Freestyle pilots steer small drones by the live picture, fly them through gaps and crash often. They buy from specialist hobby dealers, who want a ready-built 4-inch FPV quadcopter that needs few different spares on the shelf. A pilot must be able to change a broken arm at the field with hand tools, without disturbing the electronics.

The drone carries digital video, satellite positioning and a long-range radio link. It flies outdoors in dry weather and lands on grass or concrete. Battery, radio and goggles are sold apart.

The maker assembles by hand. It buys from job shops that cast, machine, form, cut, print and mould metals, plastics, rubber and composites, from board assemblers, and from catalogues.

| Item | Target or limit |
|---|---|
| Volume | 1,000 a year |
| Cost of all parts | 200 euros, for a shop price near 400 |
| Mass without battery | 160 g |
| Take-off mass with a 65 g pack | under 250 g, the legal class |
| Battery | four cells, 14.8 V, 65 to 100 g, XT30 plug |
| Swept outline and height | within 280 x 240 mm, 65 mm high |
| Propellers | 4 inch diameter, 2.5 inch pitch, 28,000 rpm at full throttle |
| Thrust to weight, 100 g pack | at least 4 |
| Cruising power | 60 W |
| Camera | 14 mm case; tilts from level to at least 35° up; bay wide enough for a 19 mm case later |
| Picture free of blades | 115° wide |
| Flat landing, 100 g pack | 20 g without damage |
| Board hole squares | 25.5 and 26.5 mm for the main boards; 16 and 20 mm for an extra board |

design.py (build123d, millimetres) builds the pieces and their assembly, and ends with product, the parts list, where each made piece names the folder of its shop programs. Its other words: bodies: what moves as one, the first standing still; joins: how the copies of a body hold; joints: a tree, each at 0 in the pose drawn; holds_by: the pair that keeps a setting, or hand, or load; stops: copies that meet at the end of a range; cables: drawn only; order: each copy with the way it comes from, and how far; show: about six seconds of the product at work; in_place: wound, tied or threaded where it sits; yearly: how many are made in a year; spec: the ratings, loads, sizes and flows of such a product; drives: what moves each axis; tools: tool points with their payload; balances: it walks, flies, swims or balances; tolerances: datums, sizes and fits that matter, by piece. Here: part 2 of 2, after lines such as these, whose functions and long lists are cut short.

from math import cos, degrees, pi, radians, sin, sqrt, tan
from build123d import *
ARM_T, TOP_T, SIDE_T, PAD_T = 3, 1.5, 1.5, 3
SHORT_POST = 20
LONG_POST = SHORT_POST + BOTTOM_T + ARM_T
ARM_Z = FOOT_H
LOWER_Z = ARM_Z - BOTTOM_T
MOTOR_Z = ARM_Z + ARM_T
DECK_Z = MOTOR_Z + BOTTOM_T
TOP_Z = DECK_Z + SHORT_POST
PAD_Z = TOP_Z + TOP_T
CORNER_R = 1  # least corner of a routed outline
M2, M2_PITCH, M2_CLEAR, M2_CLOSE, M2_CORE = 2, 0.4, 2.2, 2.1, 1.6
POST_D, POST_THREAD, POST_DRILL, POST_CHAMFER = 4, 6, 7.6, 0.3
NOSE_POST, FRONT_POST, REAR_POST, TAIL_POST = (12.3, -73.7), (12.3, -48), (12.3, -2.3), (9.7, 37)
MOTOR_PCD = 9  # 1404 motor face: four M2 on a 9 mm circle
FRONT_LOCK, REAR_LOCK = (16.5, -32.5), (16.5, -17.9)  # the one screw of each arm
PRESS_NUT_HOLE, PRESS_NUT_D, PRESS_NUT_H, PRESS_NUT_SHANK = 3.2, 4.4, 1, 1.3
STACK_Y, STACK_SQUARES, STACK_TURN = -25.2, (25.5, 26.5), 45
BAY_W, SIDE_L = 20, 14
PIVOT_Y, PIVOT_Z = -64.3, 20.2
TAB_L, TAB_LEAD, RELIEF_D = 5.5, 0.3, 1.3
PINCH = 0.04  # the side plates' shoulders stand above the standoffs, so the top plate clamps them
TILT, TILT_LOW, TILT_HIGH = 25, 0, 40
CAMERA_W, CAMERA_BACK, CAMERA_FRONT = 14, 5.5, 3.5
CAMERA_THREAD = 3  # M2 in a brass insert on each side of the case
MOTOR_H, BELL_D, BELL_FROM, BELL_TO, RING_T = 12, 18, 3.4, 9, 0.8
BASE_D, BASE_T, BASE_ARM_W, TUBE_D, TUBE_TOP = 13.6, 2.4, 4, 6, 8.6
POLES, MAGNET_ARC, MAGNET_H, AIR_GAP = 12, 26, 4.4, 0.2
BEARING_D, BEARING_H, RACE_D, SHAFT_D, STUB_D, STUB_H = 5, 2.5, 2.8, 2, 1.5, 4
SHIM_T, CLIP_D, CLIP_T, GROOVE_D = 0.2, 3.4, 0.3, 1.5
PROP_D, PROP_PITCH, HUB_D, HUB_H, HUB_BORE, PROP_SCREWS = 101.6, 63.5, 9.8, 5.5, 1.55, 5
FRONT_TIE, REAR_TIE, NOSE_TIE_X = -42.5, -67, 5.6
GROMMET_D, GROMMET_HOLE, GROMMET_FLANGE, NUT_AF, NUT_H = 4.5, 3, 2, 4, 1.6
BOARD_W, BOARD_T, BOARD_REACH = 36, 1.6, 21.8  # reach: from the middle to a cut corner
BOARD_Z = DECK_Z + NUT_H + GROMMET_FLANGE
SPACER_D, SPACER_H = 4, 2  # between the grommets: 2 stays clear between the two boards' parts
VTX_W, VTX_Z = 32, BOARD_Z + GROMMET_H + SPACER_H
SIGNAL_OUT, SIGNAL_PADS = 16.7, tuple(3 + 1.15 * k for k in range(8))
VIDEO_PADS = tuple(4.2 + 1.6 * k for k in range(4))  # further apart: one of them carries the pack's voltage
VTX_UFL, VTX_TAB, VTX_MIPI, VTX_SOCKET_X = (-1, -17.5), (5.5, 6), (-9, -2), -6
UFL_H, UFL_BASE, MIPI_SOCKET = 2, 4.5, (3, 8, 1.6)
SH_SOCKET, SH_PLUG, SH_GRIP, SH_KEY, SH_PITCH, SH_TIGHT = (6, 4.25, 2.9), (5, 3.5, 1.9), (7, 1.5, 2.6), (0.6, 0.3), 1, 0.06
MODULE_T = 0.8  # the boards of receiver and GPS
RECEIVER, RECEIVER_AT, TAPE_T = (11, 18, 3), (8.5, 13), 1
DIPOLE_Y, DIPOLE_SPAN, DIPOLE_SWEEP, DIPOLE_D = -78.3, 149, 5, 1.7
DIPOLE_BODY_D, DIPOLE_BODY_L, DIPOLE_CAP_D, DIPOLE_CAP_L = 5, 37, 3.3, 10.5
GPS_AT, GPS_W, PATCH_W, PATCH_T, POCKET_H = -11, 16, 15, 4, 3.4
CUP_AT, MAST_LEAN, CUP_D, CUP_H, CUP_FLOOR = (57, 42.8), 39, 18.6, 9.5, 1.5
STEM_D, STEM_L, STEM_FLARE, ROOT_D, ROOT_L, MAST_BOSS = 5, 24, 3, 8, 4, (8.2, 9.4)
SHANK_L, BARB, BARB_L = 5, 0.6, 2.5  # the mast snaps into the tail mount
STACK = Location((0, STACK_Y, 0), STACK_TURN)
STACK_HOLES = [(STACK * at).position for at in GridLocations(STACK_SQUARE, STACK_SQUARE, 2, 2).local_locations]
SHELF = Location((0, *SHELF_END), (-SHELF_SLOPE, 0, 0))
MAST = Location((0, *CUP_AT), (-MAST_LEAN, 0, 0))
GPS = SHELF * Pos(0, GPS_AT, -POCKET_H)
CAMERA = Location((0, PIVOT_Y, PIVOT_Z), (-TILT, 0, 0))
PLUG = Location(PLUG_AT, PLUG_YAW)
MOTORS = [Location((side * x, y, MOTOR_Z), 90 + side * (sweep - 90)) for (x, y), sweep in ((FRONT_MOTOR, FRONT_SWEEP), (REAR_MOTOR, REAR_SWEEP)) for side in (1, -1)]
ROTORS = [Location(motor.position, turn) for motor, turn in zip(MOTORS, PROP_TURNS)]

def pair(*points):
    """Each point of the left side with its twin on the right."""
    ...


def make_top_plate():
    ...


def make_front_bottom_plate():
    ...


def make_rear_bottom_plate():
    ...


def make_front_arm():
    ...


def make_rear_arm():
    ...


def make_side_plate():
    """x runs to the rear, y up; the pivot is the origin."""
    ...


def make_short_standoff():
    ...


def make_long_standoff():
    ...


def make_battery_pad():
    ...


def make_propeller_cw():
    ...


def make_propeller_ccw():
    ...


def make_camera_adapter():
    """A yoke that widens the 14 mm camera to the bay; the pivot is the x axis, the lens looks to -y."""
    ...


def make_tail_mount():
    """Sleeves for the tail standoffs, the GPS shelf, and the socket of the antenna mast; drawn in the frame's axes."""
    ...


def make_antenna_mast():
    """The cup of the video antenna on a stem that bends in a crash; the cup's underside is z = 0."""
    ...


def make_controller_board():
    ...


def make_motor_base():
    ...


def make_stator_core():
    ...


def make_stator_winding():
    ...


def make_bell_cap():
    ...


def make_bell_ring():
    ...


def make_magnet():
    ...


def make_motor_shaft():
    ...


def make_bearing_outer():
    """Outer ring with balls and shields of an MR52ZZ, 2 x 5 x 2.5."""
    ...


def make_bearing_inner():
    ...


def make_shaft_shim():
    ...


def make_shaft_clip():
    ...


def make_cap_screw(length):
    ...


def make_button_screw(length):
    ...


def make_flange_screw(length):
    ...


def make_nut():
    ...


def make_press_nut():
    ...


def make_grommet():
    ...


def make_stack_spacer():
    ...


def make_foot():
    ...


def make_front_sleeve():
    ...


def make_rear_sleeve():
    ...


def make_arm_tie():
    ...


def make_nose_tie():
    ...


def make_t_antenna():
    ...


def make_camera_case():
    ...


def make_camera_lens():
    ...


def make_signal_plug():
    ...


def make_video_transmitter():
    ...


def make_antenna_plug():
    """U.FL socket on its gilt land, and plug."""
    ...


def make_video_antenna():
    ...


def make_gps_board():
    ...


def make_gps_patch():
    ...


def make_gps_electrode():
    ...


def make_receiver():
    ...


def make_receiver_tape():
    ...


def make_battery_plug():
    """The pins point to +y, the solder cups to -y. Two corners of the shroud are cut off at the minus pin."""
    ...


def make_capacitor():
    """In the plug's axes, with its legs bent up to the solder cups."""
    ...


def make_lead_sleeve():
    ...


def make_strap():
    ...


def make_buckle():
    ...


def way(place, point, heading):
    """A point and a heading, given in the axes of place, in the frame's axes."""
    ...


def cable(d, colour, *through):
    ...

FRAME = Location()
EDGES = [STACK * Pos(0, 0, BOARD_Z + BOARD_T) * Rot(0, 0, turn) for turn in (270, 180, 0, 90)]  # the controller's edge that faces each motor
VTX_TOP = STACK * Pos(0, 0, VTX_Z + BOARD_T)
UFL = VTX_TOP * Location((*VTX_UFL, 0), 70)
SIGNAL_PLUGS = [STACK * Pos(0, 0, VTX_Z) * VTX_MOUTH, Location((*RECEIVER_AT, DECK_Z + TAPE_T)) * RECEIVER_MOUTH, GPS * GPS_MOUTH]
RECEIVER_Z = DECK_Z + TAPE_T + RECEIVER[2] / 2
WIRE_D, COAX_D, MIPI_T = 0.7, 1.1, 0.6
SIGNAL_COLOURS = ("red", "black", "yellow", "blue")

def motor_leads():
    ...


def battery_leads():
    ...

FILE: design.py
def signal_wires():
    """Three leads of four wires, soldered to the controller on the bench; each ends in a plug."""
    wires, middle, loop = [], SH_SOCKET[2] / 2, 2.2
    video, radio, gps = SIGNAL_PLUGS
    for k, colour in enumerate(SIGNAL_COLOURS):
        step, pin = (k - 1.5) * 0.8, (k - 1.5) * SH_PITCH
        wires += [
            cable(WIRE_D, colour, way(EDGES[3], (SIGNAL_OUT, SIGNAL_PADS[k], WIRE_D / 2), (1, 0, 0.4)), way(EDGES[3], (20.3 + step, -2, 2.3), (0, -1, 0.1)),
                  way(FRAME, (-7.3 - step, -2, 17.5), (0.2, 1, -0.1)), way(radio, (-pin, SH_GRIP[1] + 1, middle), (0, -1, 0)), way(radio, (-pin, SH_GRIP[1], middle), (0, -1, 0))),
            cable(WIRE_D, colour, way(EDGES[3], (SIGNAL_OUT, SIGNAL_PADS[k + 4], WIRE_D / 2), (1, 0, 0.4)), way(EDGES[3], (21.5 + step, 1, 3.2), (0, -1, 0.1)),
                  way(FRAME, (-7.3 - step, -2, 19.5), (0.3, 1, 0.3)), way(FRAME, (-5.5 - step, 16, 23), (0, 1, -0.1)), way(FRAME, (-4.8 - step, 36, 11.8), (0.1, 1, -0.2)),
                  way(gps, (-pin, SH_GRIP[1] + 3.5, middle + 2.5), (0, -0.7, -1)), way(gps, (-pin, SH_GRIP[1], middle), (0, -1, 0))),
            cable(WIRE_D, colour, way(EDGES[1], (SIGNAL_OUT, VIDEO_PADS[k], WIRE_D / 2), (-1, 0, 0.4)), way(video, (pin - 2, -12, middle - 2 * loop - 0.2), (0.2, 1, 0)),
                  *[way(video, (pin, SH_GRIP[1] + loop * sin(a), middle - loop * (1 + cos(a))), (0, cos(a), sin(a))) for a in (0, pi / 2, pi)]),
        ]
    return wires


def radio_cables():
    camera = ["camera", *way(CAMERA, (0, CAMERA_BACK, 0), (0, 1, 0))[1:]]
    return [
        cable(MIPI_T, "black", camera, way(FRAME, (-3, -51, 17), (-0.6, 1, 0.3)), way(FRAME, (-8.5, -42, 23.5), (0, 1, 0.3)),
              way(VTX_TOP, (VTX_MIPI[0] - MIPI_SOCKET[0] / 2, VTX_MIPI[1], MIPI_SOCKET[2] / 2), (1, 0, 0))),
        cable(COAX_D, "black", way(UFL, (2.8, 0, UFL_H - 0.6), (1, 0, 0)), way(FRAME, (6.5, -26, 25.8), (-0.2, 1, 0)), way(FRAME, (3.8, -6, 25.5), (-0.2, 1, -0.1)),
              way(FRAME, (0, 27, 12.5), (0, 1, -0.1)), way(MAST, (0, 0, -STEM_L - SHANK_L - BARB_L), (0, 0, 1)), way(MAST, (0, 0, CUP_FLOOR - 4), (0, 0, 1))),
        cable(COAX_D, "black", way(FRAME, (RECEIVER_AT[0] - 2, RECEIVER_AT[1] - RECEIVER[1] / 2, RECEIVER_Z - 0.5), (0, -1, 0)), way(FRAME, (4.5, -8, DECK_Z + 0.7), (0, -1, 0)),
              way(FRAME, (4.5, -47, DECK_Z + 0.7), (0, -1, 0)), way(FRAME, (1.5, -63, ARM_Z + 2), (-0.2, -1, 0)), way(FRAME, (0, DIPOLE_Y + 4.5, ARM_Z + DIPOLE_BODY_D / 2), (0, -1, 0))),
    ]


if __name__ == "__main__":
    OVER = Rot(180, 0, 0)
    SIDEWAYS = [Pos(side * (BAY_W / 2 + SIDE_T), PIVOT_Y, PIVOT_Z) * Rot(0, side * 90, 0) for side in (1, -1)]
    BOLT = MOTOR_PCD / 2 / sqrt(2)
    front_arm, rear_arm, side_plate = make_front_arm(), make_rear_arm(), make_side_plate()
    short_standoff, long_standoff, press_nut, nut, grommet, foot = make_short_standoff(), make_long_standoff(), make_press_nut(), make_nut(), make_grommet(), make_foot()
    cap_6, cap_8, cap_20, button_5, button_7 = make_cap_screw(6), make_cap_screw(8), make_cap_screw(20), make_button_screw(5), make_button_screw(7)
    flange_6, flange_7, flange_10 = make_flange_screw(6), make_flange_screw(7), make_flange_screw(10)
    base, core, winding, cap, bell_ring, magnet = make_motor_base(), make_stator_core(), make_stator_winding(), make_bell_cap(), make_bell_ring(), make_magnet()
    shaft, outer, inner, shim, clip = make_motor_shaft(), make_bearing_outer(), make_bearing_inner(), make_shaft_shim(), make_shaft_clip()
    cw, ccw, arm_tie, nose_tie = make_propeller_cw(), make_propeller_ccw(), make_arm_tie(), make_nose_tie()
    front_sleeve, rear_sleeve, spacer, signal_plug = make_front_sleeve(), make_rear_sleeve(), make_stack_spacer(), make_signal_plug()
    assembly = Compound(children=[
        Location((0, 0, MOTOR_Z)) * make_rear_bottom_plate(),  # Rear bottom plate-1
        Location((0, 0, LOWER_Z)) * make_front_bottom_plate(),  # Front bottom plate-1
        Location((0, 0, TOP_Z)) * make_top_plate(),  # Top plate-1
        Location((0, 0, ARM_Z)) * front_arm,  # Front arm-1
        Location((0, 0, MOTOR_Z), (0, 180, 0)) * front_arm,  # Front arm-2
        Location((0, 0, ARM_Z)) * rear_arm,  # Rear arm-1
        Location((0, 0, MOTOR_Z), (0, 180, 0)) * rear_arm,  # Rear arm-2
        *[Pos(x, PIVOT_Y, PIVOT_Z) * Location(Plane.YZ) * side_plate for x in (BAY_W / 2, -BAY_W / 2 - SIDE_T)],  # Side plate
        *[Location((*at, ARM_Z)) * long_standoff for at in pair(NOSE_POST)],  # Long standoff
        *[Location((*at, DECK_Z)) * short_standoff for at in pair(FRONT_POST, REAR_POST, TAIL_POST)],  # Short standoff
        *[Location((*at, DECK_Z)) * press_nut for at in pair(FRONT_LOCK, REAR_LOCK)],  # Press nut
        *[Location((*at, LOWER_Z)) * OVER * flange_7 for at in pair(FRONT_LOCK, REAR_LOCK)],  # Arm screw
        *[Location((*at, LOWER_Z)) * OVER * flange_10 for at in pair(FRONT_POST, REAR_POST)],  # Hinge screw
        *[Location((*at, z)) * OVER * flange_6 for post, z in ((NOSE_POST, LOWER_Z), (TAIL_POST, MOTOR_Z)) for at in pair(post)],  # Deck screw
        *[Location((*at, PAD_Z)) * flange_6 for at in pair(FRONT_POST, REAR_POST)],  # Deck screw
        *[Location((*at, PAD_Z)) * cap_6 for at in pair(NOSE_POST, TAIL_POST)],  # Ear screw
        *[at * base for at in MOTORS],  # Motor base
        *[at * core for at in MOTORS],  # Stator core
        *[at * winding for at in MOTORS],  # Stator winding
        *[at * Pos(0, 0, z) * outer for at in MOTORS for z in (0, TUBE_TOP - BEARING_H)],  # Bearing outer ring
        *[at * Pos(0, 0, z) * inner for at in ROTORS for z in (0, TUBE_TOP - BEARING_H)],  # Bearing inner ring
        *[at * shaft for at in ROTORS],  # Motor shaft
        *[at * Pos(0, 0, -SHIM_T) * shim for at in ROTORS],  # Shaft shim
        *[at * Pos(0, 0, -SHIM_T - CLIP_T) * clip for at in ROTORS],  # Shaft clip
        *[at * cap for at in ROTORS],  # Bell cap
        *[at * Pos(0, 0, BELL_FROM) * bell_ring for at in ROTORS],  # Bell ring
        *[at * Rot(0, 0, k * 360 / POLES) * magnet for at in ROTORS for k in range(POLES)],  # Rotor magnet
        *[at * Pos(x, y, -ARM_T) * OVER * button_5 for at in MOTORS for x in (BOLT, -BOLT) for y in (BOLT, -BOLT)],  # Motor screw
        *[at * Pos(BOLT, side * BOLT, -ARM_T) * foot for at, side in zip(MOTORS, (-1, 1, 1, -1))],  # Foot
        *[ROTORS[k] * Pos(0, 0, MOTOR_H) * cw for k in (0, 3)],  # Propeller CW
        *[ROTORS[k] * Pos(0, 0, MOTOR_H) * ccw for k in (1, 2)],  # Propeller CCW
        *[at * Pos(side * PROP_SCREWS / 2, 0, MOTOR_H + HUB_H) * cap_8 for at in ROTORS for side in (1, -1)],  # Hub screw
        *[at * front_sleeve for at in MOTORS[:2]],  # Front wire sleeve
        *[at * rear_sleeve for at in MOTORS[2:]],  # Rear wire sleeve
        *[at * Location((s, 0, 0), turn) * arm_tie for at, s, turn in zip(MOTORS, (FRONT_TIE, FRONT_TIE, REAR_TIE, REAR_TIE), (0, 180, 180, 0))],  # Arm cable tie
        *[Location(at + (0, 0, MOTOR_Z)) * OVER * cap_20 for at in STACK_HOLES],  # Stack screw
        *[Location(at + (0, 0, z)) * nut for z in (DECK_Z, VTX_Z + BOARD_T + GROMMET_FLANGE) for at in STACK_HOLES],  # Stack nut
        *[Location(at + (0, 0, z - GROMMET_FLANGE)) * grommet for z in (BOARD_Z, VTX_Z) for at in STACK_HOLES],  # Grommet
        *[Location(at + (0, 0, VTX_Z - GROMMET_FLANGE - SPACER_H)) * spacer for at in STACK_HOLES],  # Stack spacer
        STACK * Pos(0, 0, BOARD_Z) * make_controller_board(),  # Controller board-1
        STACK * Pos(0, 0, VTX_Z) * make_video_transmitter(),  # Video transmitter-1
        UFL * make_antenna_plug(),  # Video antenna socket-1
        Location((*RECEIVER_AT, DECK_Z)) * make_receiver_tape(),  # Receiver tape-1
        Location((*RECEIVER_AT, DECK_Z + TAPE_T)) * make_receiver(),  # Receiver-1
        Location((0, DIPOLE_Y, ARM_Z + DIPOLE_BODY_D / 2)) * make_t_antenna(),  # T antenna-1
        *[Location((*at, ARM_Z)) * nose_tie for at in pair((NOSE_TIE_X, DIPOLE_Y))],  # Nose cable tie
        CAMERA * make_camera_case(),  # Camera case-1
        CAMERA * make_camera_lens(),  # Camera lens-1
        CAMERA * make_camera_adapter(),  # Camera adapter-1
        *[at * button_7 for at in SIDEWAYS],  # Camera screw
        Location() * make_tail_mount(),  # Tail mount-1
        MAST * make_antenna_mast(),  # Antenna mast-1
        GPS * make_gps_board(),  # GPS board-1
        GPS * Pos(0, 0, MODULE_T) * make_gps_patch(),  # GPS patch-1
        GPS * Pos(0, 0, MODULE_T + PATCH_T) * make_gps_electrode(),  # GPS electrode-1
        MAST * Pos(0, 0, CUP_FLOOR) * make_video_antenna(),  # Video antenna-1
        *[at * signal_plug for at in SIGNAL_PLUGS],  # Signal plug
        PLUG * make_battery_plug(),  # Battery plug-1
        PLUG * make_capacitor(),  # Capacitor-1
        PLUG * make_lead_sleeve(),  # Lead sleeve-1
        Location((0, 0, PAD_Z)) * make_battery_pad(),  # Battery pad-1
        Location((0, STACK_Y, 0)) * make_strap(),  # Strap-1
        Location((0, STACK_Y, 0)) * make_buckle(),  # Strap buckle-1
    ])


def copies(piece, *numbers):
    return [f"{piece}-{n}" for n in numbers]


def share(piece, each, k):
    """The copies of a piece that belong to motor k."""
    return copies(piece, *range(each * k + 1, each * (k + 1) + 1))


def stator(k):
    return [*(f"{piece}-{k + 1}" for piece in ("Motor base", "Stator core", "Stator winding")), *share("Bearing outer ring", 2, k)]


def bell(k):
    return [*(f"{piece}-{k + 1}" for piece in ("Bell cap", "Bell ring", "Motor shaft", "Shaft shim", "Shaft clip")), *share("Bearing inner ring", 2, k), *share("Rotor magnet", POLES, k)]


def put(names, source, travel=30):
    return {"put": names, "from": list(source), "travel": travel}


def male(length):
    return [{"male": True, "d": M2, "pitch": M2_PITCH, "from": [0, 0, 0], "to": [0, 0, -length]}]


def female(start, end):
    return {"male": False, "d": M2, "pitch": M2_PITCH, "from": list(start), "to": list(end)}


def socket_screw(kind, length, finish="blackened steel", lock="thread lock"):
    return {"bought": f"{kind} socket screw M2x{length} 10.9, {lock}", "material": "steel", "finish": finish, "threads": male(length)}


def plate_entry(folder):
    return {"folder": folder, "material": "aluminium 7075-T6", "finish": "black anodised"}


def laminate_entry(folder):
    """Epoxy laminate with fibres in four directions, its edges sanded and sealed."""
    return {"folder": folder, "material": "carbon fibre", "finish": "black plastic"}


def standoff_entry(folder, length):
    return {"folder": folder, "material": "aluminium 6061-T6", "finish": "black anodised",
            "threads": [female((0, 0, 0), (0, 0, POST_THREAD)), female((0, 0, length), (0, 0, length - POST_THREAD))]}


def unit(name, material, finish, grams, **more):
    return {"bought": name, "material": material, "finish": finish, "grams": grams, **more}


MOTOR = "brushless outrunner motor 1404, 2800 KV, 4S 16.8 V, 12 A, shaft 1.5"
PROPELLER = "FPV propeller 4 x 2.5 inch, two blades, T-mount, polycarbonate, balanced"
CAMERA_UNIT = "nano FPV camera 14 mm, 720p60, MIPI, 3.3 V 0.5 W"
GPS_UNIT = "GPS module 16 x 16 with ceramic patch, 5 V 50 mA, JST SH socket"
VTX_UNIT = "digital video transmitter module 5.8 GHz 200 mW, 7 to 26 V, 25.5 mm holes, U.FL, JST SH socket"
STRAP_UNIT = "hook-and-loop strap 13 x 180 with steel buckle"
ROTOR_NAMES = ("front left rotor", "front right rotor", "rear left rotor", "rear right rotor")
PROPELLERS = ("Propeller CW-1", "Propeller CCW-1", "Propeller CCW-2", "Propeller CW-2")
SPINS = (-1, 1, 1, -1)
ARMS = ("Front arm-1", "Front arm-2", "Rear arm-1", "Rear arm-2")
SLEEVES = ("Front wire sleeve-1", "Front wire sleeve-2", "Rear wire sleeve-1", "Rear wire sleeve-2")
ABOVE, BELOW, LEFT, RIGHT = (0, 0, 1), (0, 0, -1), (1, 0, 0), (-1, 0, 0)
FOUR = (1, 2, 3, 4)
SHOULDER_AT = (TAB_L / 2 + RELIEF_D + SIDE_L / 2 - CORNER_R) / 2

product = {
    "name": "4-inch freestyle FPV quadcopter",
    "yearly": 1000,
    "pieces": {
        "Top plate": laminate_entry("top_plate"),
        "Front bottom plate": laminate_entry("front_bottom_plate"),
        "Rear bottom plate": laminate_entry("rear_bottom_plate"),
        "Front arm": plate_entry("front_arm"),
        "Rear arm": plate_entry("rear_arm"),
        "Side plate": plate_entry("side_plate"),
        "Short standoff": standoff_entry("short_standoff", SHORT_POST),
        "Long standoff": standoff_entry("long_standoff", LONG_POST),
        "Camera adapter": {"folder": "camera_adapter", "material": "PA12", "finish": "black plastic"},
        "Tail mount": {"folder": "tail_mount", "material": "TPU", "finish": "black plastic"},  # Shore 95 A
        "Antenna mast": {"folder": "antenna_mast", "material": "TPU", "finish": "black plastic"},
        "Battery pad": {"folder": "battery_pad", "material": "foam", "finish": "black rubber"},  # closed-cell sponge rubber, adhesive-backed
        "Controller board": {"folder": "controller_board", "material": "FR4", "finish": "black plastic"},
        "Propeller CW": unit(f"{PROPELLER}, clockwise", "PC", "#a9aaa6 plastic", 1.2),  # both hands are smoked and translucent
        "Propeller CCW": unit(f"{PROPELLER}, anticlockwise", "PC", "#a9aaa6 plastic", 1.2),
        "Motor base": unit(MOTOR, "aluminium 7075", "black anodised", 0.9,
                           threads=[female(at.position, at.position + (0, 0, BASE_T)) for at in PolarLocations(MOTOR_PCD / 2, 4, 45).local_locations]),
        "Stator core": unit(MOTOR, "silicon steel", "#2f4a3c paint", 1.9),
        "Stator winding": unit(MOTOR, "copper", "copper", 1.8),
        "Bearing outer ring": unit(MOTOR, "bearing steel", "steel", 0.14),  # with its balls and shields
        "Bearing inner ring": unit(MOTOR, "bearing steel", "steel", 0.05),
        "Motor shaft": unit(MOTOR, "stainless steel 420", "steel", 0.37),
        "Shaft shim": unit(MOTOR, "brass", "brass", 0.01),
        "Shaft clip": unit(MOTOR, "spring steel", "blackened steel", 0.01),
        "Bell cap": unit(MOTOR, "aluminium 7075", "#303533 paint", 0.57,
                         threads=[female((side * PROP_SCREWS / 2, 0, MOTOR_H), (side * PROP_SCREWS / 2, 0, MOTOR_H - 2.4)) for side in (1, -1)]),
        "Bell ring": unit(MOTOR, "steel", "#2a2c2c paint", 1.9),
        "Rotor magnet": unit(MOTOR, "neodymium", "nickel", 0.12),
        "Press nut": unit("knurled press nut M2", "steel", "blackened steel", 0.15, threads=[female((0, 0, PRESS_NUT_H), (0, 0, -PRESS_NUT_SHANK))]),
        "Arm screw": socket_screw("flanged button head", 7),
        "Hinge screw": socket_screw("flanged button head", 10),
        "Deck screw": socket_screw("flanged button head", 6),
        "Motor screw": socket_screw("button head", 5),
        "Camera screw": socket_screw("button head", 7, "zinc steel", "nylon patch"),
        "Ear screw": {"bought": "ISO4762 M2x6, thread lock", "finish": "blackened steel"},
        "Hub screw": {"bought": "ISO4762 M2x8, nylon patch", "finish": "blackened steel"},
        "Stack screw": socket_screw("fully threaded cap head", 20),
        "Stack nut": {"bought": "ISO4032 M2", "finish": "brass"},
        "Grommet": unit("damping grommet M2 for a 3 mm hole", "silicone", "#9a9c9a rubber", 0.06),
        "Stack spacer": unit("round spacer M2 x 2, bore 2.2, outside 4, nylon", "pa66", "black plastic", 0.02),
        "Foot": unit("self-adhesive rubber ring foot 6 x 3.8 x 5", "rubber", "black rubber", 0.12),
        "Front wire sleeve": unit("heat-shrink sleeve 3.2, 41 long", "polyolefin", "black rubber", 0.2, flexible=True),
        "Rear wire sleeve": unit("heat-shrink sleeve 3.2, 70 long", "polyolefin", "black rubber", 0.3, flexible=True),
        "Lead sleeve": unit("clear heat-shrink sleeve 12, 29 long", "polyolefin", "clear", 0.35, flexible=True),
        "Arm cable tie": unit("cable tie 2.5 x 100, nylon, 80 N", "pa66", "black plastic", 0.12, flexible=True),
        "Nose cable tie": unit("cable tie 2.5 x 100, nylon, 80 N", "pa66", "black plastic", 0.12, flexible=True),
        "Video transmitter": unit(VTX_UNIT, "FR4", "#1d201c plastic", 7.5),
        "Video antenna socket": unit(VTX_UNIT, "brass", "gold", 0.1),  # with the antenna's plug on it
        "Video antenna": unit("video antenna 5.8 GHz, right-hand circular, U.FL", "PC", "#1a1b1b plastic", 2),
        "Receiver": unit("radio receiver module 868/915 MHz, 5 V 100 mA, JST SH socket, in clear sleeve", "FR4", "#b9bbb8 plastic", 1),
        "Receiver tape": unit("double-sided foam tape, 1 thick", "foam", "#b5302a plastic", 0.05),
        "T antenna": unit("T dipole antenna 868/915 MHz, U.FL", "TPE", "black plastic", 3.4),
        "Camera case": unit(CAMERA_UNIT, "ABS", "#b8452a plastic", 2.5,
                            threads=[female((side * CAMERA_W / 2, 0, 0), (side * (CAMERA_W / 2 - CAMERA_THREAD), 0, 0)) for side in (1, -1)]),
        "Camera lens": unit(CAMERA_UNIT, "aluminium", "#1a1b1b plastic", 1.8),
        "GPS board": unit(GPS_UNIT, "FR4", "#1d2a45 plastic", 1.5),
        "GPS patch": unit(GPS_UNIT, "ceramic", "#c9a877 plastic", 3.8),
        "GPS electrode": unit(GPS_UNIT, "silver", "#d5d5d0 paint", 0.05),
        "Signal plug": unit("JST SH plug, 4 ways, keyed, 1 A, crimped on 28 AWG", "pa66", "white plastic", 0.06),
        "Battery plug": unit("XT30 battery plug, male, 30 A", "PA6", "#f0c040 plastic", 1),  # hangs on its two wires, which are soldered through the controller
        "Capacitor": unit("electrolytic capacitor 220 uF 35 V, low ESR, 8 x 12", "aluminium", "#4a4c4c plastic", 1),
        "Strap": unit(STRAP_UNIT, "webbing", "black fabric", 2.6, flexible=True),
        "Strap buckle": unit(STRAP_UNIT, "steel", "chrome", 0.7),
    },
    "bodies": {
        "frame": ["Rear bottom plate-1"],
        **{name: [*bell(k), PROPELLERS[k], *share("Hub screw", 2, k)] for k, name in enumerate(ROTOR_NAMES)},
        "camera": ["Camera case-1", "Camera lens-1", "Camera adapter-1", *copies("Camera screw", 1, 2)],
    },
    "joins": [
        *[[press_nut_copy, "Rear bottom plate-1", "press"] for press_nut_copy in copies("Press nut", *FOUR)],
        *[[f"Foot-{k + 1}", ARMS[k], "glue"] for k in range(4)],
        *[[f"Arm cable tie-{k + 1}", held, "tie"] for k in range(4) for held in (ARMS[k], SLEEVES[k])],
        *[[tie, held, "tie"] for tie in copies("Nose cable tie", 1, 2) for held in ("Front bottom plate-1", "T antenna-1")],
        ["Receiver tape-1", "Rear bottom plate-1", "glue"],
        ["Receiver-1", "Receiver tape-1", "glue"],
        *[["Tail mount-1", post, "press"] for post in copies("Short standoff", 5, 6)],
        ["GPS board-1", "Tail mount-1", "snap"],
        ["Antenna mast-1", "Tail mount-1", "snap"],
        ["Video antenna-1", "Antenna mast-1", "press"],
        *[[plug, module, "press"] for plug, module in zip(copies("Signal plug", 1, 2, 3), ("Video transmitter-1", "Receiver-1", "GPS board-1"))],
        ["Capacitor-1", "Battery plug-1", "solder"],
        ["Lead sleeve-1", "Battery plug-1", "crimp"],  # shrunk on by heat
        ["Battery pad-1", "Top plate-1", "glue"],
        ["Strap-1", "Top plate-1", "tie"],  # looped round the plate and closed by its hooks and loops
    ],
    "joints": [
        *[{"name": name, "type": "hinge", "on": "frame", "moves": name, "at": list(at.position), "axis": [0, 0, 1]} for name, at in zip(ROTOR_NAMES, MOTORS)],
        {"name": "camera tilt", "type": "hinge", "on": "frame", "moves": "camera", "at": [0, PIVOT_Y, PIVOT_Z], "axis": [-1, 0, 0],
         "range": [TILT_LOW - TILT, TILT_HIGH - TILT], "holds_by": ["Camera screw-1", "Side plate-1"]},
    ],
    "stops": [{"joint": "camera tilt", "at": end - TILT, "between": ["Camera adapter-1", "Side plate-1"]} for end in (TILT_LOW, TILT_HIGH)],
    # 3.4 mN m an ampere: 7.4 A lasting, 12 A at peak; 28,000 rpm under the propeller
    "drives": [{"joint": name, "by": [f"Stator core-{k + 1}", f"Bell ring-{k + 1}"], "rated": 0.025, "peak": 0.04, "speed": 168000} for k, name in enumerate(ROTOR_NAMES)],
    "tools": [{"on": "Battery pad-1", "at": [0, STACK_Y / 2, PAD_Z + PAD_T], "payload_kg": 0.1}],  # the 4S 850 mAh pack, sold apart
    "balances": True,

    # The two heights that make the pinch on the side plates
    "tolerances": {"Side plate": {"general": "ISO 2768-mK", "datums": [[SHOULDER_AT, ARM_Z - PIVOT_Z, SIDE_T / 2]],
                                  "features": [{"at": [SHOULDER_AT, TOP_Z + PINCH - PIVOT_Z, SIDE_T / 2], "place": PINCH / 2}]},
                   "Long standoff": {"general": "ISO 2768-mK", "datums": [[(POST_D + M2_CORE) / 4, 0, 0]],
                                     "features": [{"at": [(POST_D + M2_CORE) / 4, 0, LONG_POST], "place": PINCH / 2}]}},
    # Pack rail: 4S pack, 14.8 V (16.8 full), 3 A hovering, 30 A at full throttle and 48 A for moments, through the XT30 plug and the 18 AWG lead
    #   to the controller's battery pads; the capacitor lies across the plug. There is no fuse. The air between the open decks cools the boards.
    #   Each motor: a MOSFET bridge of the controller, 20 A, through three 26 AWG leads. Video transmitter: 0.4 A and a serial pair, four wires.
    # 5 V rail: the controller's converter, 2 A. Receiver and GPS: four wires each.
    # 3.3 V rail: a regulator, 0.5 A, for the controller's chips and inertial sensor. 9 V rail: a regulator, 0.1 A, for its gate drivers.
    # Camera: 3.3 V from the video transmitter, through the MIPI cable. Antennas: a coax each. There is no stop button: the radio disarms, unplugging isolates.
    "cables": [*motor_leads(), *battery_leads(), *signal_wires(), *radio_cables()],
    "order": [
        {"put": ["Rear bottom plate-1"]},
        put(copies("Press nut", *FOUR), ABOVE),
        put(copies("Stack screw", *FOUR), BELOW),
        put(copies("Stack nut", *FOUR), ABOVE),
        put(list(ARMS), BELOW),
        put(["Front bottom plate-1"], BELOW),
        put(copies("Arm screw", *FOUR), BELOW),
        put([*copies("Short standoff", *range(1, 7)), *copies("Long standoff", 1, 2)], ABOVE),
        put([*copies("Hinge screw", *FOUR), *copies("Deck screw", *FOUR)], BELOW),
        *[put([*stator(k), *bell(k)], ABOVE) for k in range(4)],
        put(copies("Motor screw", *range(1, 17)), BELOW),
        put(copies("Foot", *FOUR), BELOW),
        put(list(SLEEVES), ABOVE),  # slid over the motor leads and shrunk first
        {"put": copies("Arm cable tie", *FOUR), "in_place": "tied"},
        {"group": "controller", "steps": [{"put": ["Controller board-1"]}, put(copies("Grommet", *FOUR), ABOVE)]},
        put(["@controller"], ABOVE),
        put(["Receiver tape-1"], ABOVE),
        put(["Receiver-1"], ABOVE),
        put(["Signal plug-2"], RIGHT),
        put(["T antenna-1"], (0, -1, 0)),
        {"put": copies("Nose cable tie", 1, 2), "in_place": "tied"},
        {"group": "tail", "steps": [{"put": ["Tail mount-1"]}, put(["GPS board-1", "GPS patch-1", "GPS electrode-1"], Plane(SHELF).z_dir, 12),
                                    put(["Antenna mast-1"], Plane(MAST).z_dir), put(["Video antenna-1"], Plane(MAST).z_dir)]},
        put(["@tail"], ABOVE),
        {"put": ["Signal plug-3"], "path": [list(Plane(SHELF).y_dir * -(SH_PLUG[1] + 1.2)), [0, 0, -30]]},
        {"group": "lead", "steps": [{"put": ["Battery plug-1"]}, put(["Capacitor-1"], BELOW), {"put": ["Lead sleeve-1"], "in_place": "threaded"}]},
        put(["@lead"], RIGHT),  # soldered while the controller's pads still lie open
        {"group": "transmitter", "steps": [{"put": ["Video transmitter-1", "Video antenna socket-1"]}, put(copies("Grommet", 5, 6, 7, 8), ABOVE)]},
        put(copies("Stack spacer", *FOUR), ABOVE),
        put(["@transmitter"], ABOVE),
        put(copies("Stack nut", 5, 6, 7, 8), ABOVE),
        put(["Signal plug-1"], Plane(STACK).y_dir),
        {"group": "camera bay", "steps": [{"put": ["Camera case-1", "Camera lens-1"]}, put(["Camera adapter-1"], -Plane(CAMERA).z_dir), put(["Side plate-1"], LEFT), put(["Side plate-2"], RIGHT),
                                          put(["Camera screw-1"], LEFT), put(["Camera screw-2"], RIGHT)]},
        put(["@camera bay"], ABOVE),
        put(["Top plate-1"], ABOVE),
        put([*copies("Ear screw", *FOUR), *copies("Deck screw", 5, 6, 7, 8)], ABOVE),
        put(["Battery pad-1"], ABOVE),
        {"put": ["Strap-1", "Strap buckle-1"], "in_place": "wound"},
        put(list(PROPELLERS), ABOVE),
        put(copies("Hub screw", *range(1, 9)), ABOVE),
    ],
    "show": [
        {"move": {"camera tilt": TILT_LOW - TILT}, "seconds": 0.8},
        {"move": {"camera tilt": TILT_HIGH - TILT}, "seconds": 0.8},
        {"move": {"camera tilt": 0, **{name: 360 * spin for name, spin in zip(ROTOR_NAMES, SPINS)}}, "seconds": 1.2},
        {"move": {name: 3600 * spin for name, spin in zip(ROTOR_NAMES, SPINS)}, "seconds": 3.5, "steady": True},
    ],
    # Watts when cruising. Loads: each rotor's full thrust, and the pack in a landing of 20 g
    "spec": {"grams": 160, "volts": 14.8, "watts": 60, "use": "outdoor", "rpm": 28000,
             "loads": [*[{"on": base, "newtons": 3.5, "way": list(ABOVE)} for base in copies("Motor base", *FOUR)], {"on": "Battery pad-1", "newtons": 20, "way": list(BELOW)}]},
}
